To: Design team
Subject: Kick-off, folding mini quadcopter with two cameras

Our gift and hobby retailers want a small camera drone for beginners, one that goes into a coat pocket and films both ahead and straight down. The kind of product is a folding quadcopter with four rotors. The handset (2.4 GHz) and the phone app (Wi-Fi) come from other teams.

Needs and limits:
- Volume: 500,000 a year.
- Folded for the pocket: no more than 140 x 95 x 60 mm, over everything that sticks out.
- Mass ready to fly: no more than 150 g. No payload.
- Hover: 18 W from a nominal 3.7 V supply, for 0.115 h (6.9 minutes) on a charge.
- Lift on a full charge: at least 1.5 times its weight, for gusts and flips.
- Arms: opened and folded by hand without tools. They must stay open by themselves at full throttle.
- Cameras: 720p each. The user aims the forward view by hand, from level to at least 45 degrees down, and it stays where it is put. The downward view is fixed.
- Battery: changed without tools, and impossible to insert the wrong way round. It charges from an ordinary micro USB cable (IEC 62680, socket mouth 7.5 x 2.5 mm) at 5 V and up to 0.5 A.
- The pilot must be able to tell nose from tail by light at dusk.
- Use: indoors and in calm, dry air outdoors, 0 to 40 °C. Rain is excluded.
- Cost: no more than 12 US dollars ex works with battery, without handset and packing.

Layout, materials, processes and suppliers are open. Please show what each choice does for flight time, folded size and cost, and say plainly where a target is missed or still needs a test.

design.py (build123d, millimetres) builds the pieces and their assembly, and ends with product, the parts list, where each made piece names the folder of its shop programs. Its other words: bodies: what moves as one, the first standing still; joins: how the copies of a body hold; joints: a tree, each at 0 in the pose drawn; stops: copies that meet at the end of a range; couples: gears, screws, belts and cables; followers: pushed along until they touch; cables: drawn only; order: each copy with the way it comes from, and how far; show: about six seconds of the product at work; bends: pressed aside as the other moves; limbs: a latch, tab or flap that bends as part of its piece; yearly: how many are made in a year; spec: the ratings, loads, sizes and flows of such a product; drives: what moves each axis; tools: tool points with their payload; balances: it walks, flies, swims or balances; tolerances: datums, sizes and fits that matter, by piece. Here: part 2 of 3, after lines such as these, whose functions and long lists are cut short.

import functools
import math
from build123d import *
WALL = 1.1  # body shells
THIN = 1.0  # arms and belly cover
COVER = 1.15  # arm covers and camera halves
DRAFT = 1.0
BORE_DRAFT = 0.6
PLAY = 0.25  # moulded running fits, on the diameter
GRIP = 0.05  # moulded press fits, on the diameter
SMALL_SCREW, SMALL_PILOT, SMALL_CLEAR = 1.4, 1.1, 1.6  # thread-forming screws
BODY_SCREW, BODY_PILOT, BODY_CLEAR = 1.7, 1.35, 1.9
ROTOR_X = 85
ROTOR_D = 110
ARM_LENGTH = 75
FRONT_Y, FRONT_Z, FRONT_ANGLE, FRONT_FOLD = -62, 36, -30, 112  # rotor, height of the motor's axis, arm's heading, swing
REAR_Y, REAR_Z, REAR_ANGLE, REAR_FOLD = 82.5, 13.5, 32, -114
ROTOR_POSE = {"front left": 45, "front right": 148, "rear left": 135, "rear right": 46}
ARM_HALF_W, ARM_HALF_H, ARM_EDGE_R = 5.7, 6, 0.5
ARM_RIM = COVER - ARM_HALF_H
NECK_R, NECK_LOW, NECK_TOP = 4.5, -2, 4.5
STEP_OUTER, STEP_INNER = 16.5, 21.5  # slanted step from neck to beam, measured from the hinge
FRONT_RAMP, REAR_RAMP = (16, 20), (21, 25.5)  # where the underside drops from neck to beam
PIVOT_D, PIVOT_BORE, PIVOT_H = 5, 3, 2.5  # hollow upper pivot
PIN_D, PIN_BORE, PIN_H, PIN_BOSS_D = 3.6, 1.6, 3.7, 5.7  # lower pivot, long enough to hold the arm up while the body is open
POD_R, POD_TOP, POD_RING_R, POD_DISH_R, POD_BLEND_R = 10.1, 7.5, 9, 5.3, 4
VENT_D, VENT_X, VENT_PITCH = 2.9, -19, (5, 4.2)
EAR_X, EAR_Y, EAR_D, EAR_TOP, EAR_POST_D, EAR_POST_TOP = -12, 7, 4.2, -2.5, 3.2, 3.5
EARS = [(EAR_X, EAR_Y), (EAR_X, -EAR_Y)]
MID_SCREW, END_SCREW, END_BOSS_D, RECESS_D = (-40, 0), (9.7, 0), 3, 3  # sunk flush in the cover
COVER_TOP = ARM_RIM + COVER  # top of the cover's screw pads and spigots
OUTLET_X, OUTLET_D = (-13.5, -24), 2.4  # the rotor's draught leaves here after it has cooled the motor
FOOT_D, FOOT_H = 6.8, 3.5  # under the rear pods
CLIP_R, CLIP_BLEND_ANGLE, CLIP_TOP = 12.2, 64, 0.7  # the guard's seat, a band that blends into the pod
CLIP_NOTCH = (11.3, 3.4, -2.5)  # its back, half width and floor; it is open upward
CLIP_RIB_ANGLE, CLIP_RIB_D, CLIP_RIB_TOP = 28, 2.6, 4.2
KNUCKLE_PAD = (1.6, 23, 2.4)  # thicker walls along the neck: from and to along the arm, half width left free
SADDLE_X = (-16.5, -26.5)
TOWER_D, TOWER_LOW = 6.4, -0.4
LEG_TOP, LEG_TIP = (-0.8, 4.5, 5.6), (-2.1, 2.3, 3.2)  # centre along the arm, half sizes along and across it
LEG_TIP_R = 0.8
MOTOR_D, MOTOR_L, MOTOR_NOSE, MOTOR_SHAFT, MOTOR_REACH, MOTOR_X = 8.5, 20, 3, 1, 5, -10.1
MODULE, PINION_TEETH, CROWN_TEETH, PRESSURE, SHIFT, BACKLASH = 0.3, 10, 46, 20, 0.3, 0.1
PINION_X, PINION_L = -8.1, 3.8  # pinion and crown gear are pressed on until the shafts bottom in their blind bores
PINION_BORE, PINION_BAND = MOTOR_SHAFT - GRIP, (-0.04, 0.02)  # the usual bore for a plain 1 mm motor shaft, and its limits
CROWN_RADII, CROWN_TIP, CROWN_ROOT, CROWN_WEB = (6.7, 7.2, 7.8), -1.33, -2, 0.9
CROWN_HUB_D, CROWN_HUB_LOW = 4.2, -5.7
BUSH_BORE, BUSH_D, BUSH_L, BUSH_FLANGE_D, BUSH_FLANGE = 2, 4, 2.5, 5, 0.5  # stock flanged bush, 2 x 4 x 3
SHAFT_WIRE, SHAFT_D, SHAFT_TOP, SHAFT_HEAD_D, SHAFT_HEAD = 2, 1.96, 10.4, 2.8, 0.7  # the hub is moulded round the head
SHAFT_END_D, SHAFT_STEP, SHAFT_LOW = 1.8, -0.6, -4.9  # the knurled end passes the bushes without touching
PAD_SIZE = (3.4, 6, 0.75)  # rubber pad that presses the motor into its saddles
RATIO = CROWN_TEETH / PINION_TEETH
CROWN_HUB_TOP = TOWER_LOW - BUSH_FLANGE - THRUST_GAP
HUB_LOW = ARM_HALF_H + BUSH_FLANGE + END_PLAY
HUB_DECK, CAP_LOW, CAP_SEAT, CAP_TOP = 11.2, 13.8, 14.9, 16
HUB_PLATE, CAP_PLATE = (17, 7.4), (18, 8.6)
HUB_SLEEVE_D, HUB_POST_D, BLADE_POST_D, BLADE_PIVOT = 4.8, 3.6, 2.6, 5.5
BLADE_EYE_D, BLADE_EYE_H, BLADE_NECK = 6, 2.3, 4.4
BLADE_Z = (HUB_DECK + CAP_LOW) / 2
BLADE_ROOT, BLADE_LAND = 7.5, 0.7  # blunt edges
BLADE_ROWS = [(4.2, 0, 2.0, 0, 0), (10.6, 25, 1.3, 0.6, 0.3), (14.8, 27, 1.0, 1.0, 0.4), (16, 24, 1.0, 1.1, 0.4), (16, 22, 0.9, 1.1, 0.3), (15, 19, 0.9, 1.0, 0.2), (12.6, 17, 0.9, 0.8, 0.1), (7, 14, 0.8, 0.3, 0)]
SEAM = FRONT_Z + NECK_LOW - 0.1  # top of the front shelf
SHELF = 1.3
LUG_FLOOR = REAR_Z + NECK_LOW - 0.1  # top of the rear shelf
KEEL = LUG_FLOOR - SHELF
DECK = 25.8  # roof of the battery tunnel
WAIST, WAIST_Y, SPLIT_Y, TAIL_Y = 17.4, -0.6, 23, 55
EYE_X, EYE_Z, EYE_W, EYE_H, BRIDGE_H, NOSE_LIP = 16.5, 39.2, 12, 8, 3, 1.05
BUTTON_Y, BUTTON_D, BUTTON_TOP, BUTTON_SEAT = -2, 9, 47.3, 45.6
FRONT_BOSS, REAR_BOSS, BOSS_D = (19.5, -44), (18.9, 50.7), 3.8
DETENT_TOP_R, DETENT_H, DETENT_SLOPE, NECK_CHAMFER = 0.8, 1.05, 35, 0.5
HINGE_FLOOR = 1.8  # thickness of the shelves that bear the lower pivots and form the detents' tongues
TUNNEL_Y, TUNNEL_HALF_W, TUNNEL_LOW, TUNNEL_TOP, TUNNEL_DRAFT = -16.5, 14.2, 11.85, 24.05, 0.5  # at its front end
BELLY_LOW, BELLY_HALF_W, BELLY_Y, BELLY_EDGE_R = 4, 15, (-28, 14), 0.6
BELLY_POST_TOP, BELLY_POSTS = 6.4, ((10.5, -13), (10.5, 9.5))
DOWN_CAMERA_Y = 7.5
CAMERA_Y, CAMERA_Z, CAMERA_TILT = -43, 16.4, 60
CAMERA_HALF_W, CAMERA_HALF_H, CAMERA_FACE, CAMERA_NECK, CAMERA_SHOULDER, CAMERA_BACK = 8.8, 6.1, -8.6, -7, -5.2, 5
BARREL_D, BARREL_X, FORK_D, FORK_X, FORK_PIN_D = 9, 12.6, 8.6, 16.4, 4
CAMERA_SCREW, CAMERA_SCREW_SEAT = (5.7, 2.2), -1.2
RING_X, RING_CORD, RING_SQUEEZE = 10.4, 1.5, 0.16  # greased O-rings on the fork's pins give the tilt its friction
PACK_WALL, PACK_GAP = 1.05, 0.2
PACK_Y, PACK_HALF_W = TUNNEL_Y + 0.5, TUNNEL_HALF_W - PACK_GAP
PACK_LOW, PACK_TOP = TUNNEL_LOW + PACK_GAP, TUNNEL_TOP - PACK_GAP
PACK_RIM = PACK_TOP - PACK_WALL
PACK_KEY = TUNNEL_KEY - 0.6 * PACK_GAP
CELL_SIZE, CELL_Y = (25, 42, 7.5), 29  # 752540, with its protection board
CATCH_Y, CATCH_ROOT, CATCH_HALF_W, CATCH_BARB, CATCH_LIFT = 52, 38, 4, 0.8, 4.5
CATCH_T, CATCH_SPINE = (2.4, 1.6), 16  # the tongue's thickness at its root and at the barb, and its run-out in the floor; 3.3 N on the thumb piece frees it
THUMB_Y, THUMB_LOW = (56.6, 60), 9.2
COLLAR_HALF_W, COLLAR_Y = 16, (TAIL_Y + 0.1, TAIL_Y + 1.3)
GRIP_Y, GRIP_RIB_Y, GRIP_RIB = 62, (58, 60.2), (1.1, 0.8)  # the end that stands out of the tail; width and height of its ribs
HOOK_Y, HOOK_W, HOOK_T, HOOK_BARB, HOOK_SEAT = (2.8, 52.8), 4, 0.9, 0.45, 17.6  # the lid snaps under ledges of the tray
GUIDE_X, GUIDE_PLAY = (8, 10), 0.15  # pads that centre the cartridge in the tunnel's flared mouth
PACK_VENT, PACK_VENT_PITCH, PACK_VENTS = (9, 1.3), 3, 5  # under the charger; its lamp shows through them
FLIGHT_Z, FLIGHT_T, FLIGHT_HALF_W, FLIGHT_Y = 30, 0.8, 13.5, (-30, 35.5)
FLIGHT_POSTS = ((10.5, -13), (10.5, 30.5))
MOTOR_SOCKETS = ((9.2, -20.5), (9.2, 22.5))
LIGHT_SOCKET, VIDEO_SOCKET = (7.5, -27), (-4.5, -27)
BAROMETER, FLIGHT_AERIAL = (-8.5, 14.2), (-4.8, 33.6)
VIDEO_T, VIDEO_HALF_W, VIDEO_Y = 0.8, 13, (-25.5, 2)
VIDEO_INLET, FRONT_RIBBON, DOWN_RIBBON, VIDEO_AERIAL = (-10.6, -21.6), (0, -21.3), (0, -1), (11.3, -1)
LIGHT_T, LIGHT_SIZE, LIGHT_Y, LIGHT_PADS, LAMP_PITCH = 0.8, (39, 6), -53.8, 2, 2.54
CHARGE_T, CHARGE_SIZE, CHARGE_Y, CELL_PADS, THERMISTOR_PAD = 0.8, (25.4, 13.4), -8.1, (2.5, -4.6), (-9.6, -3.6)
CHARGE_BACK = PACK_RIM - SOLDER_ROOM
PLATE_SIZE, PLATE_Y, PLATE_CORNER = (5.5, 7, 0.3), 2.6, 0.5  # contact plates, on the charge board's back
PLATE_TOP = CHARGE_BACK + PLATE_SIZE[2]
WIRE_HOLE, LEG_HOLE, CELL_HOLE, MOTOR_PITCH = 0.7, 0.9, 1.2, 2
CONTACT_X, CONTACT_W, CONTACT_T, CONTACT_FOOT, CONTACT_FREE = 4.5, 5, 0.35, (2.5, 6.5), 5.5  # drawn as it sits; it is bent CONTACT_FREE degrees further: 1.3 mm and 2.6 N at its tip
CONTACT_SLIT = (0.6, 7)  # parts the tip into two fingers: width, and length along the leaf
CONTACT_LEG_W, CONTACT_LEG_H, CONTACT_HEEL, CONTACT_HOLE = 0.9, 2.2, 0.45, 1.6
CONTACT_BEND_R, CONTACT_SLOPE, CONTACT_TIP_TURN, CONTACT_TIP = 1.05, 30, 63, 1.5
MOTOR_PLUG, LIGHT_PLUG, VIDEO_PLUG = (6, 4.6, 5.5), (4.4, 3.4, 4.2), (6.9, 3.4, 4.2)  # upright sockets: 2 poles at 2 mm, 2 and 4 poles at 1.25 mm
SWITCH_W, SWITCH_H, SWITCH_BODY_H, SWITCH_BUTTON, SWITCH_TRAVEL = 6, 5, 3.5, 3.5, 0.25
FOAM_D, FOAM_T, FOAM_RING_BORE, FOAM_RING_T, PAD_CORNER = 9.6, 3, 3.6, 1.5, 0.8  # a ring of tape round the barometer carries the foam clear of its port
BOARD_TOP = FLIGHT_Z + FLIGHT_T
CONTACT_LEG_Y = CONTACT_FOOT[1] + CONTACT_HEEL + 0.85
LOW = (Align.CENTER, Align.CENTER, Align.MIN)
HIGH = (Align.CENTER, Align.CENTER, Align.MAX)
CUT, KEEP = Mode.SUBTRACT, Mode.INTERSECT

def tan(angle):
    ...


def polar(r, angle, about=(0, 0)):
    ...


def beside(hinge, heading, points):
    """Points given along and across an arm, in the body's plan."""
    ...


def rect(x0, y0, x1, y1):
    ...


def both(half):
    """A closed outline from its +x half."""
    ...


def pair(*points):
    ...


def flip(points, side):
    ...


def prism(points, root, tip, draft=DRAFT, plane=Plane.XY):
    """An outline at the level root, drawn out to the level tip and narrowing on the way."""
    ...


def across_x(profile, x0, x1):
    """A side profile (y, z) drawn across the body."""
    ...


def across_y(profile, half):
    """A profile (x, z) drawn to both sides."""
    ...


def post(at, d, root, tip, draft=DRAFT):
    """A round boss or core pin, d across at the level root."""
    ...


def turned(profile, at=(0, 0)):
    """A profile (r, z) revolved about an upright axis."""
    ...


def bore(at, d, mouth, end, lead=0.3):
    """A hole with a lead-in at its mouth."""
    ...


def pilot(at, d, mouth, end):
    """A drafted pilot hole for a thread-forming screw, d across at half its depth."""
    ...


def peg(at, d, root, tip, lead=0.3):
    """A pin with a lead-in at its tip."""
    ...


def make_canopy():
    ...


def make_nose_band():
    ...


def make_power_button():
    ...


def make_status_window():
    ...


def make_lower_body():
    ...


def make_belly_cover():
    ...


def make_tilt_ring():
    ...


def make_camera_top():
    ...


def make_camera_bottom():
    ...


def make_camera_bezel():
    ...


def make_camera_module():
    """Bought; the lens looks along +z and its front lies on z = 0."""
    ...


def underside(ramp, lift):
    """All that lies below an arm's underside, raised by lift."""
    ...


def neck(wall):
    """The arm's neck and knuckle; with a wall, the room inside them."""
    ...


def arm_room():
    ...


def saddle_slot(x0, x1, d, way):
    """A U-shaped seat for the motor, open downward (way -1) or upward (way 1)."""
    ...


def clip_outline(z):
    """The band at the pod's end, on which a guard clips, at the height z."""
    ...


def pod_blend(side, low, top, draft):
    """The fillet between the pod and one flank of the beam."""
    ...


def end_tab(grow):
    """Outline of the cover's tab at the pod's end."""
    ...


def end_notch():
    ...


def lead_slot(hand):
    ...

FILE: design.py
@functools.cache
def arm(ramp, hand):
    """An arm's shell; hand is 1 where it folds anticlockwise, seen from above."""
    step = [(STEP_OUTER - ARM_LENGTH, -hand * ARM_HALF_W), (-5, -hand * ARM_HALF_W), (-5, hand * ARM_HALF_W), (STEP_INNER - ARM_LENGTH, hand * ARM_HALF_W)]
    with BuildPart() as shell:
        # Beam, neck and pod
        add(prism(step, ARM_RIM, ARM_HALF_H))
        fillet(shell.edges().group_by(Axis.Z)[-1].sort_by(SortBy.LENGTH)[-2:], ARM_EDGE_R)
        add(neck(0))
        add(turned([(0, ARM_RIM), (POD_R, ARM_RIM), (POD_R - 0.2, ARM_HALF_H - 0.5), (POD_R - 0.7, ARM_HALF_H + 0.1), (POD_RING_R, ARM_HALF_H + 0.1), (POD_RING_R - 0.1, POD_TOP - 0.5), (POD_RING_R - 0.6, POD_TOP),
                    (POD_DISH_R + 0.6, POD_TOP), (POD_DISH_R, ARM_HALF_H), (0, ARM_HALF_H)]))
        add([pod_blend(side, ARM_RIM, ARM_HALF_H - ARM_EDGE_R - 0.1, DRAFT) for side in (1, -1)])
        back, half, floor = CLIP_NOTCH
        add(Solid.make_loft([clip_outline(ARM_RIM), clip_outline(CLIP_TOP)], ruled=True).cut(prism(rect(back, -half, CLIP_R + 1, half), floor, CLIP_TOP + 1, -DRAFT)))
        add([post(polar(POD_R + 0.2, side * CLIP_RIB_ANGLE), CLIP_RIB_D, CLIP_TOP - 1, CLIP_RIB_TOP) for side in (1, -1)])
        # Screw ears and the upper pivot
        add([post(at, EAR_D, ARM_RIM, EAR_TOP) for at in EARS] + [post((x, y * 0.95), EAR_POST_D, ARM_RIM, EAR_POST_TOP) for x, y in EARS])
        add(peg((-ARM_LENGTH, 0), PIVOT_D, NECK_TOP - 0.5, NECK_TOP + PIVOT_H))
        add(arm_room(), mode=CUT)
        # Knuckle pads, bearing tower, motor saddles, end rib and screw bosses
        start, end, free = KNUCKLE_PAD
        add([prism(rect(start - ARM_LENGTH, side * free, end - ARM_LENGTH, side * (NECK_R - 0.6)), NECK_TOP - 0.5, NECK_LOW, BORE_DRAFT) for side in (1, -1)])
        add([post((0, 0), TOWER_D, 5.2, TOWER_LOW), post(MID_SCREW, 3.4, 5.2, COVER_TOP, BORE_DRAFT)])
        add(post(END_SCREW, END_BOSS_D, 5.2, COVER_TOP, BORE_DRAFT) & post((0, 0), 2 * POD_R - THIN, COVER_TOP, 6, 0))
        add(end_notch(), mode=CUT)
        for x in SADDLE_X:
            add(prism(rect(x - 0.5, -5, x + 0.5, 5), 5.2, 0.1, BORE_DRAFT).cut(saddle_slot(x - 1, x + 1, MOTOR_D, -1)))
        add(prism(rect(MOTOR_X - MOTOR_L - 1.2, -5, MOTOR_X - MOTOR_L - 0.1, 5), 5.2, 2, BORE_DRAFT))
        add(saddle_slot(MOTOR_X - 1, -8, MOTOR_NOSE + 0.1, -1), mode=CUT)
        add(underside(ramp, COVER), mode=CUT)
        add([bore((0, 0), BUSH_D - GRIP, ARM_HALF_H, ARM_HALF_H - BUSH_L - 0.15, 0.2), bore((0, 0), BUSH_D - GRIP, TOWER_LOW, TOWER_LOW + BUSH_L + 0.15, 0.2), post((0, 0), BUSH_BORE + 0.7, 0, 5, 0)], mode=CUT)
        add([post((-ARM_LENGTH, 0), PIVOT_BORE, 3, 8), lead_slot(hand)], mode=CUT)
        add([pilot(at, SMALL_PILOT, ARM_RIM, ARM_RIM + 5.5) for at in EARS] + [pilot(at, SMALL_PILOT, COVER_TOP, COVER_TOP + 3.4) for at in (MID_SCREW, END_SCREW)], mode=CUT)
        with Locations((VENT_X, 0, ARM_HALF_H)):
            with GridLocations(*VENT_PITCH, 3, 2):
                Hole(VENT_D / 2, THIN)
    return shell.part


def make_front_left_arm():
    return arm(FRONT_RAMP, 1)


def make_front_right_arm():
    return arm(FRONT_RAMP, -1)


def make_rear_left_arm():
    return arm(REAR_RAMP, -1)


def make_rear_right_arm():
    return arm(REAR_RAMP, 1)


def leg(wall):
    """The tapered oval leg; with a wall, its core."""
    def ring(z):
        f = (z + ARM_HALF_H) / (ARM_HALF_H - FRONT_Z)
        x, along, across = (a + (b - a) * f for a, b in zip(LEG_TOP, LEG_TIP))
        return Wire([Edge.make_ellipse(across - wall, along - wall, Plane((x, 0, z), x_dir=(0, 1, 0), z_dir=(0, 0, 1)))])
    taper = Solid.make_loft([ring(-ARM_HALF_H + 0.5 + 2 * wall), ring(-FRONT_Z + 3 * wall)], ruled=True)
    return taper if wall else taper.fillet(LEG_TIP_R, taper.edges().group_by(Axis.Z)[0])


def foot_core():
    return post((0, 0), FOOT_D - 2 * THIN, ARM_RIM, COVER - ARM_HALF_H - FOOT_H)


def pin_core():
    return post((-ARM_LENGTH, 0), PIN_BORE, NECK_LOW + COVER, NECK_LOW - PIN_H + THIN)


@functools.cache
def arm_cover(ramp, has_leg):
    with BuildPart() as cover:
        with BuildSketch(Plane.XY.offset(-ARM_HALF_H)):
            Circle(POD_R)
            with Locations((-ARM_LENGTH / 2, 0)):
                SlotCenterToCenter(ARM_LENGTH, 2 * NECK_R)
            Polygon(*rect(STEP_INNER - ARM_LENGTH, -ARM_HALF_W, 0, ARM_HALF_W), align=None)
            add(Face(clip_outline(ARM_RIM)).translate((0, 0, -ARM_RIM)))
            with Locations(*EARS):
                Circle(EAR_D / 2)
        extrude(amount=ARM_HALF_H)
        add([pod_blend(side, -ARM_HALF_H, ARM_RIM, 0) for side in (1, -1)])
        add(underside(ramp, COVER), mode=KEEP)
        add(underside(ramp, 0), mode=CUT)
        # The neck's edges slope like the detent's flank
        edge = [(NECK_R - NECK_CHAMFER, NECK_LOW), (NECK_R + NECK_CHAMFER, NECK_LOW), (NECK_R + NECK_CHAMFER, NECK_LOW + 2 * NECK_CHAMFER * tan(DETENT_SLOPE))]
        add([across_x(flip(edge, side), -ARM_LENGTH - NECK_R, -ARM_LENGTH + 12) for side in (1, -1)], mode=CUT)
        # Lower pivot, the spigots that pilot it in the shell, and the motor's saddles
        add(peg((-ARM_LENGTH, 0), PIN_D, NECK_LOW, NECK_LOW - PIN_H))
        add(pin_core(), mode=CUT)
        for at, r, floor in (((-ARM_LENGTH, 0), NECK_R - THIN - 0.08, NECK_LOW + COVER), ((0, 0), POD_R - THIN - 0.08, ARM_RIM)):
            spigot = turned([(r - WALL, floor), (r, floor), (r, floor + COVER - 0.3), (r - 0.3, floor + COVER), (r - WALL, floor + COVER)], at)
            add(spigot.cut(prism(rect(-ARM_LENGTH + 1, -5, -6, 5), -8, 2, 0)))
        add([prism(end_tab(0), ARM_RIM, COVER_TOP, 0) & post((0, 0), 2 * CLIP_R, ARM_RIM, COVER_TOP, 0), post(MID_SCREW, RECESS_D + 2 * THIN, ARM_RIM, COVER_TOP)])
        for x in SADDLE_X:
            add(prism(rect(x - 0.6, -4.5, x + 0.6, 4.5), ARM_RIM, -2.3, BORE_DRAFT).cut(saddle_slot(x - 1, x + 1, MOTOR_D + PLAY, 1)))
        if has_leg:
            add([leg(0) & underside(ramp, THIN / 2), post((0, 0), 2 * (POD_R - THIN - 0.5), ARM_RIM, COVER_TOP, 0)])  # the floor is doubled round the leg's root
            add(leg(THIN), mode=CUT)
        else:
            add(peg((0, 0), FOOT_D, -ARM_HALF_H, -ARM_HALF_H - FOOT_H, 0.6))
            add(foot_core(), mode=CUT)
        add([post(at, RECESS_D, ARM_RIM, -ARM_HALF_H - 1, -DRAFT) for at in (MID_SCREW, END_SCREW)], mode=CUT)
        with Locations(*[(*at, COVER_TOP) for at in (*EARS, MID_SCREW, END_SCREW)]):
            Hole(SMALL_CLEAR / 2, 2 * COVER)
        with Locations(*[(x, 0, ARM_RIM) for x in OUTLET_X]):
            Hole(OUTLET_D / 2, COVER)
    return cover.part


def make_leg_cover():
    return arm_cover(FRONT_RAMP, True)


def make_rear_cover():
    return arm_cover(REAR_RAMP, False)


def make_motor_pad():
    with BuildPart() as pad:
        with BuildSketch():
            RectangleRounded(*PAD_SIZE[:2], PAD_CORNER)
        extrude(amount=PAD_SIZE[2])
    return pad.part


def make_motor_can():
    """Bought; the shaft points along +z from the can's face on z = 0."""
    with BuildPart() as can:
        Cylinder(MOTOR_D / 2, MOTOR_L, align=HIGH)
        fillet(can.edges().group_by(Axis.Z)[-1], 0.4)
        Cylinder(MOTOR_NOSE / 2, 0.5, align=LOW)
        with Locations((0, 0, -MOTOR_L)):
            Cylinder(MOTOR_D / 2 - 0.5, 0.8, mode=CUT)
        with Locations((0, 0, 0.5)):
            Hole(MOTOR_SHAFT / 2 + 0.03, MOTOR_L - 1.5)
    return can.part


def make_motor_shaft():
    with BuildPart() as shaft:
        add(peg((0, 0), MOTOR_SHAFT, 3 - MOTOR_L, MOTOR_REACH, 0.1))
    return shaft.part


def involute(angle):
    return math.tan(angle) - angle


def pinion_half_angle(r):
    """Half the angle that a pinion tooth covers at the radius r."""
    pitch_r, pressure = MODULE * PINION_TEETH / 2, math.radians(PRESSURE)
    at_pitch = MODULE * (math.pi / 2 + 2 * SHIFT * math.tan(pressure)) / (2 * pitch_r)
    return at_pitch + involute(pressure) - involute(math.acos(min(1, pitch_r * math.cos(pressure) / r)))


def make_pinion():
    pitch_r = MODULE * PINION_TEETH / 2
    base, root, tip = pitch_r * math.cos(math.radians(PRESSURE)), pitch_r - MODULE * (1.35 - SHIFT), pitch_r + MODULE * (0.9 + SHIFT)
    flank = [base + (tip - base) * f for f in (0, 0.15, 0.4, 0.7, 1)]
    with BuildPart() as pinion:
        with BuildSketch():
            with BuildLine():
                for k in range(PINION_TEETH):
                    at = lambda r, side, tooth=k: polar(r, 360 * tooth / PINION_TEETH + side * math.degrees(pinion_half_angle(r)))
                    for side in (-1, 1):
                        Line(at(root, side), at(base, side))
                        Spline(*(at(r, side) for r in flank))
                    Line(at(tip, -1), at(tip, 1))
                    RadiusArc(at(root, 1), at(root, -1, k + 1), -root)
            make_face()
        extrude(amount=PINION_L)
        add(bore((0, 0), PINION_BORE, 0, MOTOR_X + MOTOR_REACH - PINION_X, 0.1), mode=CUT)
    return pinion.part


def crown_tooth():
    """A crown tooth: at each radius it is the rack that the pinion rolls on there."""
    sections = []
    for radius in CROWN_RADII:
        rolling = radius / RATIO
        slope = math.tan(math.acos(MODULE * PINION_TEETH / 2 * math.cos(math.radians(PRESSURE)) / rolling))
        half = lambda z: rolling * (math.pi / PINION_TEETH - pinion_half_angle(rolling)) - BACKLASH / 2 - (z + rolling) * slope
        foot = CROWN_ROOT - 0.02
        sections.append(Wire.make_polygon([(radius, -half(foot), foot), (radius, half(foot), foot), (radius, half(CROWN_TIP), CROWN_TIP), (radius, -half(CROWN_TIP), CROWN_TIP)]))
    return Solid.make_loft(sections, ruled=True)


@functools.cache
def make_crown_gear():
    rim, low = CROWN_RADII[-1] + 0.1, CROWN_ROOT - CROWN_WEB
    with BuildPart() as gear:
        add(turned([(0, CROWN_HUB_LOW), (CROWN_HUB_D / 2, CROWN_HUB_LOW), (CROWN_HUB_D / 2, low), (rim, low), (rim, CROWN_ROOT), (CROWN_HUB_D / 2, CROWN_ROOT), (CROWN_HUB_D / 2, CROWN_HUB_TOP), (0, CROWN_HUB_TOP)]))
        with PolarLocations(0, CROWN_TEETH):
            add(crown_tooth())
        with PolarLocations(4.3, 5):
            Hole(1.2)
        add(bore((0, 0), SHAFT_END_D - GRIP, CROWN_HUB_TOP, SHAFT_LOW, 0.2), mode=CUT)
    return gear.part


def shaft_profile(journal):
    """The rotor shaft from its tip to its head, as (r, z), with the journal at the given diameter."""
    end, wire, head, neck = SHAFT_END_D / 2, SHAFT_WIRE / 2, SHAFT_HEAD_D / 2, SHAFT_TOP - SHAFT_HEAD
    shoulder = [(journal / 2, HUB_LOW), (wire, HUB_LOW)] if journal < SHAFT_WIRE else []
    return [(0, SHAFT_LOW), (end - 0.2, SHAFT_LOW), (end, SHAFT_LOW + 0.2), (end, SHAFT_STEP), (journal / 2, SHAFT_STEP + 0.2), *shoulder,
            (wire, neck), (head, neck), (head, SHAFT_TOP - 0.15), (head - 0.15, SHAFT_TOP), (0, SHAFT_TOP)]


def make_rotor_shaft():
    with BuildPart() as shaft:
        add(turned(shaft_profile(SHAFT_D)))
    return shaft.part


def make_bush():
    """Bought; the flange stands on z = 0 and the sleeve points to -z."""
    with BuildPart() as bush:
        add(peg((0, 0), BUSH_D, 0, -BUSH_L, 0.2))
        Cylinder(BUSH_FLANGE_D / 2, BUSH_FLANGE, align=LOW)
        Hole(BUSH_BORE / 2)
    return bush.part


def make_rotor_hub():
    with BuildPart() as hub:
        with BuildSketch(Plane.XY.offset(HUB_DECK)):
            SlotOverall(*HUB_PLATE)
        extrude(amount=-THIN)
        add([post((0, 0), HUB_SLEEVE_D, HUB_DECK - THIN, HUB_LOW), post((0, 0), HUB_POST_D, HUB_DECK, CAP_LOW, 0)])
        add([peg(at, BLADE_POST_D, HUB_DECK, CAP_SEAT, 0.2) for at in pair((BLADE_PIVOT, 0))])
        add([turned(shaft_profile(SHAFT_D)), bore((0, 0), SMALL_PILOT, CAP_LOW, SHAFT_TOP, 0.2)], mode=CUT)
    return hub.part


def make_hub_cap():
    with BuildPart() as cap:
        with BuildSketch(Plane.XY.offset(CAP_LOW)):
            Ellipse(CAP_PLATE[0] / 2, CAP_PLATE[1] / 2)
            SlotOverall(CAP_PLATE[0] - 0.4, 5.6)
        extrude(amount=CAP_SEAT - CAP_LOW)
        add(turned([(1.6, CAP_SEAT), (3.5, CAP_SEAT), (2.7, CAP_TOP), (1.6, CAP_TOP)]))
        add([bore(at, BLADE_POST_D + 0.2, CAP_LOW, CAP_TOP, 0.2) for at in pair((BLADE_PIVOT, 0))], mode=CUT)
        Hole(SMALL_CLEAR / 2)
    return cap.part


def blade_section(k, hand, skirt=0):
    """A section of the blade, whose leading edge is high and on the side hand. With a skirt: all that lies below its camber line."""
    chord, pitch, thick, camber, drop = BLADE_ROWS[k]
    x = BLADE_ROOT + (ROTOR_D / 2 - BLADE_PIVOT - BLADE_ROOT) * k / (len(BLADE_ROWS) - 1)
    c, s = polar(1, pitch)
    land = max(BLADE_LAND / c, thick - 0.5) / 2
    at = lambda u, rise: Vector(x, hand * u * chord / 2 * c, u * chord / 2 * s + camber * (1 - u * u) + rise - drop)
    skin = lambda way: [at(u, way * (land + (thick / 2 - land) * (1 - u * u))) for u in (-1, -0.5, 0, 0.5, 1)]
    if skirt:
        line = skin(0)
        a, b = line[-1] + Vector(0, hand * skirt, 0), line[0] - Vector(0, hand * skirt, 0)
        return Wire([Edge.make_spline(line), *Wire.make_polygon([line[-1], a, (x, a.Y, -skirt), (x, b.Y, -skirt), b, line[0]], close=False).edges()])
    upper, lower = skin(1), skin(-1)[::-1]
    return Wire([Edge.make_spline(upper), Edge.make_line(upper[-1], lower[0]), Edge.make_spline(lower), Edge.make_line(lower[-1], upper[0])])


@functools.cache
def blade(hand):
    """A blade along +x from its pivot; hand is 1 for a rotor that turns anticlockwise, seen from above."""
    with BuildPart() as part:
        with BuildSketch():
            Circle(BLADE_EYE_D / 2)
            Rectangle(BLADE_ROOT, BLADE_NECK, align=(Align.MIN, Align.CENTER))
            Circle((BLADE_POST_D + PLAY) / 2, mode=CUT)
        extrude(amount=BLADE_EYE_H / 2, both=True)
        add(Solid.make_loft([blade_section(k, hand) for k in range(len(BLADE_ROWS))]))
    return part.part


def make_clockwise_blade():
    return blade(-1)


def make_anticlockwise_blade():
    return blade(1)


def pack_outline(wall):
    half = PACK_HALF_W - wall
    return both([(half - 0.6, PACK_Y + wall), (half, PACK_Y + wall + 0.6), (half, GRIP_Y - wall - 0.6), (half - 0.6, GRIP_Y - wall)])


def pack_key(wall):
    """All that lies inside the cartridge's two chamfers, which key it to the tunnel."""
    x, rise = PACK_HALF_W - PACK_KEY - math.sqrt(2) * wall, 20
    return across_y(both([(x - 5, PACK_LOW - 5), (x + rise, PACK_LOW + rise)]), 80)


def pack_room():
    return prism(pack_outline(PACK_WALL), PACK_RIM + 0.01, PACK_LOW + PACK_WALL, BORE_DRAFT) & pack_key(PACK_WALL)


def guide_height():
    return (TAIL_Y - 3 - TUNNEL_Y) * tan(TUNNEL_DRAFT) + PACK_GAP - GUIDE_PLAY


def socket_mouth():
    # For a micro USB socket (IEC 62680, 7.5 x 2.5)
    return prism(rect(PACK_HALF_W - 2, CHARGE_Y - 4.3, PACK_HALF_W + 1, CHARGE_Y + 4.3), CHARGE_BACK - CHARGE_T - 3.3, PACK_RIM + 1, -DRAFT)


def contact_ways(low, high, end):
    """The ways along which the two battery contacts slide onto their plates."""
    return [prism(flip(rect(CONTACT_X - CONTACT_W / 2 - 0.6, PACK_Y - 1, CONTACT_X + CONTACT_W / 2 + 0.6, end), side), low, high, 0) for side in (1, -1)]


def hook_places():
    """Side, y, and the x of a ledge's edge, for each of the lid's hooks."""
    return [(side, y, PACK_HALF_W - PACK_WALL - HOOK_BARB - 0.15) for y in HOOK_Y for side in (1, -1)]


def ledge_windows():
    """Each ledge is moulded through a window in the chamfer beneath it. The window's foot opens to the side, so that the wall ends blunt."""
    windows = []
    for side, y, x in hook_places():
        narrow, wide = (prism(flip(rect(x - 0.45, y - HOOK_W / 2, outer, y + HOOK_W / 2), side), HOOK_SEAT, PACK_LOW - 3, -BORE_DRAFT) for outer in (PACK_HALF_W - PACK_WALL, PACK_HALF_W + 1))
        windows.append(narrow + (wide & prism(rect(-20, y - 5, 20, y + 5), PACK_LOW + PACK_KEY + 0.2, 0, 0)))
    return windows


def thumb_core():
    return prism(rect(THIN - CATCH_HALF_W, THUMB_Y[0] + WALL, CATCH_HALF_W - THIN, THUMB_Y[1] - WALL), PACK_LOW + 3, THUMB_LOW + WALL, BORE_DRAFT)


@functools.cache
def make_battery_tray():
    flare, (root, tip) = guide_height(), CATCH_T
    with BuildPart() as tray:
        add(prism(pack_outline(0), PACK_RIM, PACK_LOW, BORE_DRAFT))
        # Ribs of the grip, the pads that centre the cartridge in the tunnel's mouth, and the collar that stops it
        add([prism(rect(-PACK_HALF_W - GRIP_RIB[1], y - GRIP_RIB[0] / 2, PACK_HALF_W + GRIP_RIB[1], y + GRIP_RIB[0] / 2), PACK_RIM, PACK_LOW, BORE_DRAFT) for y in GRIP_RIB_Y])
        add(prism(both([(PACK_HALF_W - 0.5, TAIL_Y - 6), (PACK_HALF_W + flare, TAIL_Y - 3), (PACK_HALF_W + flare, TAIL_Y + 0.5)]), PACK_RIM, PACK_LOW, BORE_DRAFT))
        add(pack_key(0), mode=KEEP)
        pad = [(TAIL_Y - 6, PACK_LOW + 0.1), (TAIL_Y - 3, PACK_LOW - flare), (TAIL_Y + 0.5, PACK_LOW - flare), (TAIL_Y + 0.5, PACK_LOW + 0.1)]
        for side in (1, -1):
            add(across_x(pad, side * GUIDE_X[0], side * GUIDE_X[1]))
            add(prism(flip(rect(CATCH_HALF_W + 2, COLLAR_Y[0], COLLAR_HALF_W, COLLAR_Y[1]), side), PACK_RIM, KEEL + 0.6, BORE_DRAFT))
        add(pack_room(), mode=CUT)
        # The push catch: a tapered tongue of the floor with a barb and a hollow thumb piece
        add(prism(rect(-CATCH_HALF_W - 1, CATCH_ROOT, CATCH_HALF_W + 1, GRIP_Y - PACK_WALL - 0.1), PACK_LOW - 1, PACK_LOW + 2, 0), mode=CUT)
        barb = TUNNEL_LOW - (CATCH_Y - TUNNEL_Y) * tan(TUNNEL_DRAFT) - CATCH_BARB
        add(across_x([(CATCH_ROOT - CATCH_SPINE, PACK_LOW), (CATCH_Y - 3.2, PACK_LOW), (CATCH_Y - 0.5, barb), (CATCH_Y, barb), (CATCH_Y, PACK_LOW), (THUMB_Y[0] - 0.1, PACK_LOW), (THUMB_Y[0], THUMB_LOW),
                      (THUMB_Y[1] - 0.2, THUMB_LOW), (THUMB_Y[1] - 0.1, PACK_LOW + tip), (CATCH_Y, PACK_LOW + tip), (CATCH_ROOT, PACK_LOW + root), (CATCH_ROOT - CATCH_SPINE, PACK_LOW + PACK_WALL)], -CATCH_HALF_W, CATCH_HALF_W))
        add(prism(rect(-PACK_HALF_W + 2, CATCH_ROOT - 3, PACK_HALF_W - 2, CATCH_ROOT), PACK_LOW + 0.5, PACK_LOW + root, DRAFT) & pack_key(0.5))  # rib across the tongue's root
        add(thumb_core(), mode=CUT)
        # Ledges for the lid's hooks
        for side, y, x in hook_places():
            ledge = [(x, HOOK_SEAT), (x + 1, HOOK_SEAT), (x + 1, HOOK_SEAT + 2.6), (x, HOOK_SEAT + 0.9)]
            add(Pos(0, y, 0) * across_y(flip(ledge, side), HOOK_W / 2))
        add(ledge_windows(), mode=CUT)
        # Ledges, socket mouth, ways for the contacts and vents for the charge board
        back = CHARGE_Y + CHARGE_SIZE[1] / 2
        for side in (1, -1):
            add(prism(flip(rect(9, PACK_Y + 0.5, 10.1, PACK_Y + 2.2), side), PACK_LOW + 0.5, CHARGE_BACK - CHARGE_T, BORE_DRAFT))
            add(prism(flip(rect(10.4, back - 1.2, PACK_HALF_W - 0.5, back), side), PACK_LOW + 0.5, CHARGE_BACK - CHARGE_T, BORE_DRAFT) & pack_key(0.5))
        add([socket_mouth(), *contact_ways(PLATE_TOP, PACK_TOP, PACK_Y + 2)], mode=CUT)
        with BuildSketch(Plane.XY.offset(PACK_LOW)):
            with Locations((0, CHARGE_Y - 1)):
                with GridLocations(PACK_VENT_PITCH, 0, PACK_VENTS, 1):
                    SlotOverall(*PACK_VENT, rotation=90)
        extrude(amount=PACK_WALL, mode=CUT)
    return tray.part


def hook_notches():
    """Each barb is moulded through a notch in the lid's edge above it."""
    return [prism(flip(rect(x - 0.05, y - HOOK_W / 2 - 0.1, PACK_HALF_W + 1, y + HOOK_W / 2 + 0.1), side), HOOK_SEAT - 0.05, PACK_TOP + 3, -BORE_DRAFT) for side, y, x in hook_places()]


def make_battery_lid():
    back, inner = CHARGE_Y + CHARGE_SIZE[1] / 2, PACK_HALF_W - PACK_WALL - 0.08
    with BuildPart() as lid:
        add(prism(pack_outline(0), PACK_RIM, PACK_TOP, 0))
        add(prism(rect(-COLLAR_HALF_W, COLLAR_Y[0], COLLAR_HALF_W, COLLAR_Y[1]), PACK_RIM, DECK, BORE_DRAFT))
        guide = [(TAIL_Y - 6, PACK_TOP - 0.1), (TAIL_Y - 3, PACK_TOP + guide_height()), (TAIL_Y + 0.5, PACK_TOP + guide_height()), (TAIL_Y + 0.5, PACK_TOP - 0.1)]  # keeps the catch down in its window
        add([across_x(guide, side * GUIDE_X[0], side * GUIDE_X[1]) for side in (1, -1)])
        add(contact_ways(PACK_RIM, PACK_TOP, CHARGE_Y + 1.6), mode=CUT)
        # Hooks, and the rib that stops the catch short of the cell
        for side, y, x in hook_places():
            face, low = x - 0.05, HOOK_SEAT - 1.7
            hook = [(face - HOOK_T - 0.1, PACK_RIM), (face, PACK_RIM), (face, HOOK_SEAT - 0.05), (x + HOOK_BARB, HOOK_SEAT - 0.05), (x + HOOK_BARB, HOOK_SEAT - 0.55), (face - 0.1, low), (face - HOOK_T, low)]
            add(Pos(0, y, 0) * across_y(flip(hook, side), HOOK_W / 2 - 0.2))
        add(hook_notches(), mode=CUT)
        add(prism(rect(-CATCH_HALF_W, THUMB_Y[0] - 0.4, CATCH_HALF_W, THUMB_Y[0] + 0.7), PACK_RIM, PACK_LOW + CATCH_T[1] + 1.8, BORE_DRAFT))
        # Rails that hold the charge board off the lid, the ribs behind it, and tongues that locate the lid
        for side in (1, -1):
            add(prism(flip(rect(11.2, PACK_Y + PACK_WALL + 0.1, 12.2, back), side), PACK_RIM, CHARGE_BACK, 0))
            add(prism(flip(rect(5, back + 0.1, 10.1, back + 1.1), side), PACK_RIM, CHARGE_BACK - CHARGE_T - 0.3, 0))
            add(prism(flip(rect(inner - 4, GRIP_Y - PACK_WALL - 1.1, inner - 1, GRIP_Y - PACK_WALL - 0.1), side), PACK_RIM, PACK_RIM - 1.2, 0))
    return lid.part


def make_cell():
    """Bought pouch cell with its protection circuit under tape; its top face lies on z = 0."""
    with BuildPart() as cell:
        Box(*CELL_SIZE, align=HIGH)
        fillet(cell.edges().filter_by(Axis.Y), 1.5)
    return cell.part


def board(half_w, y0, y1, thickness, *holes):
    """A bare board; holes: pairs of a diameter and its places."""
    with BuildPart() as bare:
        with BuildSketch():
            with Locations((0, (y0 + y1) / 2)):
                RectangleRounded(2 * half_w, y1 - y0, 1)
            for d, places in holes:
                with Locations(*places):
                    Circle(d / 2, mode=CUT)
        extrude(amount=thickness)
    return bare.part


def make_flight_board():
    legs = pair(*((x + side * MOTOR_PITCH / 2, y) for x, y in MOTOR_SOCKETS for side in (1, -1)))
    return board(FLIGHT_HALF_W, *FLIGHT_Y, FLIGHT_T, (SMALL_CLEAR, pair(*FLIGHT_POSTS)), (WIRE_HOLE, [FLIGHT_AERIAL]), (LEG_HOLE, legs), (CONTACT_HOLE, pair((CONTACT_X, CONTACT_LEG_Y))))


def make_video_board():
    return board(VIDEO_HALF_W, *VIDEO_Y, VIDEO_T, (SMALL_CLEAR, pair(BELLY_POSTS[0])), (WIRE_HOLE, [VIDEO_AERIAL]))


def make_light_board():
    legs = pair((EYE_X - LAMP_PITCH / 2, 0), (EYE_X + LAMP_PITCH / 2, 0))
    return board(LIGHT_SIZE[0] / 2, -LIGHT_SIZE[1] / 2, LIGHT_SIZE[1] / 2, LIGHT_T, (LEG_HOLE, legs), (WIRE_HOLE, pair((LIGHT_PADS, 0))))


def make_charge_board():
    return board(CHARGE_SIZE[0] / 2, -CHARGE_SIZE[1] / 2, CHARGE_SIZE[1] / 2, CHARGE_T, (CELL_HOLE, pair(CELL_PADS)), (WIRE_HOLE, [THERMISTOR_PAD]))


def contact_leg():
    """Length of the contact's sloping leg, between its two bends."""
    mid = CONTACT_BEND_R + CONTACT_T / 2
    fall = FLIGHT_Z - PLATE_TOP - CONTACT_T
    return (fall - 2 * mid * (1 - math.cos(math.radians(CONTACT_SLOPE)))) / math.sin(math.radians(CONTACT_SLOPE))


def make_battery_contact():
    """A leaf along +x from the end of its foot, whose top lies on z = 0."""
    mid, foot = CONTACT_BEND_R + CONTACT_T / 2, CONTACT_FOOT[1] - CONTACT_FOOT[0]
    with BuildPart() as contact:
        with BuildSketch(Plane.XZ):
            with BuildLine():
                flat = Line((0, -CONTACT_T / 2), (foot, -CONTACT_T / 2))
                down = JernArc(flat @ 1, flat % 1, mid, -CONTACT_SLOPE)
                slope = Line(down @ 1, down @ 1 + down % 1 * contact_leg())
                up = JernArc(slope @ 1, slope % 1, mid, CONTACT_TIP_TURN)
                Line(up @ 1, up @ 1 + up % 1 * CONTACT_TIP)
            trace(line_width=CONTACT_T)
        extrude(amount=CONTACT_W / 2, both=True)
        fingers = CONTACT_SLIT[1] - CONTACT_TIP - math.radians(CONTACT_TIP_TURN) * mid
        add(Plane.XZ * prism(beside(tuple(slope @ 1)[:2], -CONTACT_SLOPE, rect(-fingers, -1, CONTACT_SLIT[1], 4)), -CONTACT_SLIT[0] / 2, CONTACT_SLIT[0] / 2, 0), mode=CUT)
        with BuildSketch(Plane.XZ):  # the leg that is soldered through the board
            with BuildLine():
                heel = Line((0, -CONTACT_T / 2), (-CONTACT_HEEL, -CONTACT_T / 2))
                rise = JernArc(heel @ 1, heel % 1, mid, -90)
                Line(rise @ 1, ((rise @ 1).X, CONTACT_LEG_H))
            trace(line_width=CONTACT_T)
        extrude(amount=CONTACT_LEG_W / 2, both=True)
    return contact.part

def make_contact_plate():
    with BuildPart() as plate:
        with BuildSketch():
            RectangleRounded(*PLATE_SIZE[:2], PLATE_CORNER)
        extrude(amount=PLATE_SIZE[2])
    return plate.part


def make_barometer_ring():
    with BuildPart() as ring:
        Cylinder(FOAM_D / 2, FOAM_RING_T, align=LOW)
        Hole(FOAM_RING_BORE / 2)
    return ring.part


def make_barometer_foam():
    with BuildPart() as foam:
        Cylinder(FOAM_D / 2, FOAM_T, align=LOW)
    return foam.part


def make_switch_body():
    with BuildPart() as body:
        Box(SWITCH_W, SWITCH_W, SWITCH_BODY_H, align=LOW)
        with GridLocations(0, 4.5, 1, 2):
            Box(9, 0.7, 0.3, align=LOW)
        with Locations((0, 0, SWITCH_BODY_H)):
            Hole(SWITCH_BUTTON / 2 + 0.1, 0.8 + SWITCH_TRAVEL)
    return body.part


def make_switch_plunger():
    with BuildPart() as plunger:
        add(peg((0, 0), SWITCH_BUTTON, SWITCH_BODY_H - 0.8, SWITCH_H, 0.15))
    return plunger.part


def make_lamp():
    """3 mm leaded lamp, its legs clipped; the flange stands on z = 0."""
    with BuildPart() as lamp:
        Cylinder(1.9, 1, align=LOW)
        Cylinder(1.5, 3.7, align=LOW)
        with Locations((0, 0, 3.7)):
            Sphere(1.5)
        with GridLocations(LAMP_PITCH, 0, 2, 1):
            Box(0.5, 0.5, LIGHT_T + 1, align=HIGH)
    return lamp.part


def socket(size, leg_pitch=0):
    with BuildPart() as part:
        Box(*size, align=LOW)
        if leg_pitch:
            with GridLocations(leg_pitch, 0, 2, 1):
                Box(0.5, 0.5, FLIGHT_T + 1.5, align=HIGH)
        with Locations((0, 0, 1)):
            Box(size[0] - 1, size[1] - 1, size[2], align=LOW, mode=CUT)
            with Locations((0, size[1] / 2, 0)):
                Box(1.2, 2, size[2], align=LOW, mode=CUT)  # keyway
    return part.part


def plug(size):
    with BuildPart() as part:
        with Locations((0, 0, 1)):
            Box(size[0] - 0.98, size[1] - 0.98, size[2] - 1, align=LOW)
            with Locations((0, size[1] / 2 - 0.5, 0)):
                Box(1, 0.9, size[2] - 1, align=LOW)  # key
        with Locations((0, 0, size[2])):
            Box(size[0] - 0.2, size[1] - 0.8, 1.2, align=LOW)
    return part.part


def tapping_screw(d, length):
    """Pan head, cross recess, thread-forming."""
    head, high = 0.95 * d, 0.83 * d
    with BuildPart() as screw:
        add(turned([(0, -length), (0.15, -length), (d / 2, 0.8 * d - length), (d / 2, 0), (head, 0), (head, 0.55 * high), (0.7 * head, high), (0, high)]))
        with BuildSketch(Plane.XY.offset(high)):
            Rectangle(d, 0.25 * d)
            Rectangle(0.25 * d, d)
        extrude(amount=-0.6 * high, mode=CUT)
    return screw.part


# The four corners, in the order in which their copies are numbered: name, side, rotor's y, motor's z, left arm's heading and fold, sense of the rotor
# Each rotor turns the way its arm folds, so that its reaction holds the arm on the open stop
CORNERS = [("front left", 1, FRONT_Y, FRONT_Z, FRONT_ANGLE, FRONT_FOLD, 1), ("front right", -1, FRONT_Y, FRONT_Z, FRONT_ANGLE, FRONT_FOLD, -1),
           ("rear left", 1, REAR_Y, REAR_Z, REAR_ANGLE, REAR_FOLD, -1), ("rear right", -1, REAR_Y, REAR_Z, REAR_ANGLE, REAR_FOLD, 1)]
ARMS = [Location((side * ROTOR_X, y, z), heading if side > 0 else 180 - heading) for _, side, y, z, heading, *_ in CORNERS]
ROTORS = [Location((side * ROTOR_X, y, z), ROTOR_POSE[name]) for name, side, y, z, *_ in CORNERS]
BLADES = [[rotor * Rot(0, 0, turn) * Pos(BLADE_PIVOT, 0, BLADE_Z) for turn in (0, 180)] for rotor in ROTORS]
ALONG_ARM = Rot(0, 90, 0)
UPSIDE_DOWN = Rot(180, 0, 0)
FORWARD = Rot(90, 0, 0)
CAMERA = Pos(0, CAMERA_Y, CAMERA_Z)
MOTOR_PLUGS = [Location((x, y, BOARD_TOP), 0 if x > 0 else 180) for x, y in pair(*MOTOR_SOCKETS)]  # turned with the circuit, so all four plugs are pinned alike
VIDEO_TOP = BELLY_POST_TOP + VIDEO_T
VIDEO_PLUGS = [Pos(*VIDEO_SOCKET, BOARD_TOP), Location((*VIDEO_INLET, VIDEO_TOP), 90)]

if __name__ == "__main__":
    leg_cover, rear_cover, can, motor_shaft, pinion, crown, shaft, bush = make_leg_cover(), make_rear_cover(), make_motor_can(), make_motor_shaft(), make_pinion(), make_crown_gear(), make_rotor_shaft(), make_bush()
    hub, cap, clockwise, anticlockwise, module, lamp, contact = make_rotor_hub(), make_hub_cap(), make_clockwise_blade(), make_anticlockwise_blade(), make_camera_module(), make_lamp(), make_battery_contact()
    short_screw, long_screw, body_screw = tapping_screw(SMALL_SCREW, 4), tapping_screw(SMALL_SCREW, 5), tapping_screw(BODY_SCREW, 6)
    motor_socket, motor_plug, video_socket, video_plug = socket(MOTOR_PLUG, MOTOR_PITCH), plug(MOTOR_PLUG), socket(VIDEO_PLUG), plug(VIDEO_PLUG)
    tilt_ring, pad, plate = make_tilt_ring(), make_motor_pad(), make_contact_plate()
    assembly = Compound(children=[
        Location() * make_lower_body(),  # Lower body-1
        Location() * make_canopy(),  # Canopy-1
        Location() * make_belly_cover(),  # Belly cover-1
        Location() * make_nose_band(),  # Nose band-1
        Location() * make_status_window(),  # Status window-1
        Pos(0, BUTTON_Y, 0) * make_power_button(),  # Power button-1
        CAMERA * make_camera_top(),  # Camera top-1
        CAMERA * make_camera_bottom(),  # Camera bottom-1
        *[CAMERA * Pos(x, 0, 0) * ALONG_ARM * tilt_ring for x in (RING_X, -RING_X)],  # Tilt ring
        CAMERA * make_camera_bezel(),  # Camera bezel-1
        CAMERA * Pos(0, CAMERA_FACE + 0.6, 0) * FORWARD * module,  # Camera module-1
        Pos(0, DOWN_CAMERA_Y, BELLY_LOW + 0.1) * UPSIDE_DOWN * module,  # Camera module-2
        ARMS[0] * make_front_left_arm(),  # Front left arm-1
        ARMS[1] * make_front_right_arm(),  # Front right arm-1
        ARMS[2] * make_rear_left_arm(),  # Rear left arm-1
        ARMS[3] * make_rear_right_arm(),  # Rear right arm-1
        *[place * leg_cover for place in ARMS[:2]],  # Leg cover
        *[place * rear_cover for place in ARMS[2:]],  # Rear cover
        *[place * Pos(MOTOR_X - MOTOR_L / 2, 0, ARM_RIM) * pad for place in ARMS],  # Motor pad
        *[place * Pos(MOTOR_X, 0, 0) * ALONG_ARM * can for place in ARMS],  # Motor
        *[place * Pos(MOTOR_X, 0, 0) * ALONG_ARM * motor_shaft for place in ARMS],  # Motor shaft
        *[place * Pos(PINION_X, 0, 0) * ALONG_ARM * Rot(0, 0, 180 / PINION_TEETH) * pinion for place in ARMS],  # Pinion
        *[place * crown for place in ARMS],  # Crown gear
        *[place * shaft for place in ARMS],  # Rotor shaft
        *[place * seat * bush for place in ARMS for seat in (Pos(0, 0, ARM_HALF_H), Pos(0, 0, TOWER_LOW) * UPSIDE_DOWN)],  # Bush
        *[place * hub for place in ROTORS],  # Rotor hub
        *[place * cap for place in ROTORS],  # Hub cap
        *[place * clockwise for place in BLADES[1] + BLADES[2]],  # Clockwise blade
        *[place * anticlockwise for place in BLADES[0] + BLADES[3]],  # Anticlockwise blade
        *[place * Pos(0, 0, CAP_SEAT) * short_screw for place in ROTORS],  # Hub screw
        *[place * Pos(*at, -ARM_HALF_H) * UPSIDE_DOWN * long_screw for place in ARMS for at in EARS],  # Ear screw
        *[place * Pos(*at, ARM_RIM) * UPSIDE_DOWN * short_screw for place in ARMS for at in (MID_SCREW, END_SCREW)],  # Cover screw
        *[CAMERA * Pos(*at, CAMERA_SCREW_SEAT) * UPSIDE_DOWN * long_screw for at in pair(CAMERA_SCREW)],  # Camera screw
        *[Pos(*at, z) * UPSIDE_DOWN * body_screw for boss, z in ((FRONT_BOSS, SEAM - SHELF), (REAR_BOSS, LUG_FLOOR - HINGE_FLOOR)) for at in pair(boss)],  # Body screw
        *[Pos(*at, BELLY_POST_TOP - THIN) * UPSIDE_DOWN * long_screw for at in pair(*BELLY_POSTS)],  # Belly screw
        *[Pos(*at, BOARD_TOP) * short_screw for at in pair(*FLIGHT_POSTS)],  # Board screw
        Pos(0, 0, FLIGHT_Z) * make_flight_board(),  # Flight board-1
        Pos(0, 0, BELLY_POST_TOP) * make_video_board(),  # Video board-1
        Pos(0, LIGHT_Y + LIGHT_T, EYE_Z) * FORWARD * make_light_board(),  # Light board-1
        *[Pos(x, LIGHT_Y, EYE_Z) * FORWARD * lamp for x in (EYE_X, -EYE_X)],  # Lamp
        Pos(0, BUTTON_Y, BOARD_TOP) * make_switch_body(),  # Power switch-1
        Pos(0, BUTTON_Y, BOARD_TOP) * make_switch_plunger(),  # Switch plunger-1
        Pos(*BAROMETER, BOARD_TOP) * make_barometer_ring(),  # Barometer ring-1
        Pos(*BAROMETER, BOARD_TOP + FOAM_RING_T) * make_barometer_foam(),  # Barometer foam-1
        *[Pos(x, CONTACT_FOOT[1], FLIGHT_Z) * Rot(0, 0, -90) * contact for x in (CONTACT_X, -CONTACT_X)],  # Battery contact
        *[place * motor_socket for place in MOTOR_PLUGS],  # Motor socket
        *[place * motor_plug for place in MOTOR_PLUGS],  # Motor plug
        Pos(*LIGHT_SOCKET, BOARD_TOP) * socket(LIGHT_PLUG),  # Light socket-1
        Pos(*LIGHT_SOCKET, BOARD_TOP) * plug(LIGHT_PLUG),  # Light plug-1
        *[place * video_socket for place in VIDEO_PLUGS],  # Video socket
        *[place * video_plug for place in VIDEO_PLUGS],  # Video plug
        Location() * make_battery_tray(),  # Battery tray-1
        Location() * make_battery_lid(),  # Battery lid-1
        Pos(0, CELL_Y, PACK_RIM) * make_cell(),  # Cell-1
        Pos(0, CHARGE_Y, CHARGE_BACK) * UPSIDE_DOWN * make_charge_board(),  # Charge board-1
        *[Pos(x, CHARGE_Y - PLATE_Y, CHARGE_BACK) * plate for x in (CONTACT_X, -CONTACT_X)],  # Contact plate
    ])

ORANGE, GREY, BLACK, BLUE = "#ff5a36 plastic", "#4c4d4f plastic", "#2c2c2e plastic", "#2a3cb4 plastic"


def made(name, material, finish, **more):
    return {name: {"folder": name.lower().replace(" ", "_"), "material": material, "finish": finish, **more}}


def bought(name, what, material, finish, grams):
    return {name: {"bought": what, "material": material, "finish": finish, "grams": grams}}


MOTOR = "coreless motor 8.5 x 20, shaft 1, 3.7 V, 2.8 A, 53000 rpm, with leads and plug, two of each hand"
SWITCH = "tactile switch 6 x 6 x 5, surface mount, 1.6 N"
PIECES = [
    *(made(name, "ABS", ORANGE) for name in ("Lower body", "Canopy", "Power button", "Battery tray", "Battery lid")),
    *(made(name, "ABS", GREY) for name in ("Belly cover", "Front left arm", "Front right arm", "Rear left arm", "Rear right arm", "Leg cover", "Rear cover", "Hub cap", "Camera bezel")),
    *(made(name, "ABS", BLACK) for name in ("Camera top", "Camera bottom")),
    *(made(name, "PC", BLUE) for name in ("Nose band", "Status window")),
    *(made(name, "PP", GREY) for name in ("Clockwise blade", "Anticlockwise blade")),
    made("Pinion", "PA6", "white plastic"), made("Crown gear", "acetal (POM)", "white plastic"), made("Rotor hub", "PA6", GREY), made("Rotor shaft", "cold-heading steel C10C", "steel"),
    made("Battery contact", "phosphor bronze", "gold", flexible=True), made("Contact plate", "brass C260", "gold"),
    made("Barometer ring", "foam", "white foam"), made("Barometer foam", "foam", "black foam"), made("Motor pad", "rubber", "black rubber"),
    *(made(name, "FR4", "green") for name in ("Flight board", "Video board", "Light board", "Charge board")),
    bought("Motor", MOTOR, "steel, nickel plated", "nickel", 5), bought("Motor shaft", MOTOR, "stainless steel", "steel", 0.18),
    bought("Bush", "oil-filled sintered bronze bush 2 x 4 x 3, flange 5 x 0.5", "sintered bronze", "bronze", 0.2),
    bought("Camera module", "camera module 720p with JPEG encoder and 8-bit parallel port, 7.6 x 7.6 x 5.2, on a 20-way ribbon at 0.5 mm", "PC", "black plastic", 0.4),
    bought("Cell", "lithium polymer pouch cell 752540, 3.7 V, 650 mAh, 20 C, with protection board and 10k thermistor", "foil pouch, lithium polymer", "silver foil", 16),
    bought("Lamp", "white LED 3 mm, 3 V, 20 mA, clipped legs", "epoxy", "white plastic", 0.1),
    bought("Power switch", SWITCH, "pa6", "black plastic", 0.25), bought("Switch plunger", SWITCH, "pom", "grey plastic", 0.03),
    bought("Motor socket", "board socket, 2 poles at 2 mm, upright, through-hole, 3 A", "pa6", "white plastic", 0.12), bought("Motor plug", "keyed crimp plug, 2 poles at 2 mm, 3 A", "pa6", "white plastic", 0.1),
    bought("Light socket", "board socket, 2 poles at 1.25 mm, upright, surface mount, 1 A", "pa6", "white plastic", 0.06), bought("Light plug", "keyed crimp plug, 2 poles at 1.25 mm, 1 A", "pa6", "white plastic", 0.05),
    bought("Video socket", "board socket, 4 poles at 1.25 mm, upright, surface mount, 1 A", "pa6", "white plastic", 0.1), bought("Video plug", "keyed crimp plug, 4 poles at 1.25 mm, 1 A", "pa6", "white plastic", 0.08),
    {"Tilt ring": {"bought": f"ORING {FORK_PIN_D}x{RING_CORD}", "material": "NBR rubber", "finish": "black rubber"}},
    *({name: {"bought": f"TAPPING {size}", "finish": "blackened steel"}} for name, size in (
        ("Board screw", "1.4x4"), ("Cover screw", "1.4x4"), ("Ear screw", "1.4x5"), ("Hub screw", "1.4x4"), ("Camera screw", "1.4x5"), ("Belly screw", "1.4x5"), ("Body screw", "1.7x6"))),
]
UP, DOWN = [0, 0, 1], [0, 0, -1]
STOW_HUB, STOW_SPLAY = 52, 6  # for stowing, the hub stands askew to its arm and both blades trail a little outward


def spot(place, *point):
    return [round(v, 3) for v in (place * Pos(*point)).position]


def heading_of(place, *way):
    return [round(v, 4) for v in (place * Pos(*way)).position - place.position]


def numbered(name, first, count):
    return [f"{name}-{first + k}" for k in range(count)]


def put(copies, way=None, travel=30):
    return {"put": [copies] if isinstance(copies, str) else copies, **({"from": way, "travel": travel} if way else {})}


def lead(d, colour, *stretches):
    """A cable through the points of each (body, place, points); it runs from point to point in a smooth line."""
    points = [(body, Vector(spot(place, *p))) for body, place, some in stretches for p in some]
    ways = [((b - a).normalized() if a != b else Vector()) + ((c - b).normalized() if b != c else Vector()) for (_, a), (_, b), (_, c) in zip(points[:1] + points[:-1], points, points[1:] + points[-1:])]
    return {"d": d, "finish": f"{colour} plastic", "through": [[body, list(p), [round(v, 3) for v in way.normalized()]] for (body, p), way in zip(points, ways)]}


bodies = {"body": ["Lower body-1"], "camera": ["Camera top-1", "Camera bottom-1", "Camera bezel-1", "Camera module-1", "Camera screw-1", "Camera screw-2"], "button": ["Power button-1"], "plunger": ["Switch plunger-1"],
          "battery": ["Battery tray-1", "Battery lid-1", "Cell-1", "Charge board-1", "Contact plate-1", "Contact plate-2"]}
joins, joints, stops, couples, drives, limbs, followers, motor_leads, arm_groups, stowed, folded, spin = [], [], [], [], [], [], [], [], [], {}, {}, {}
BODY = Location()
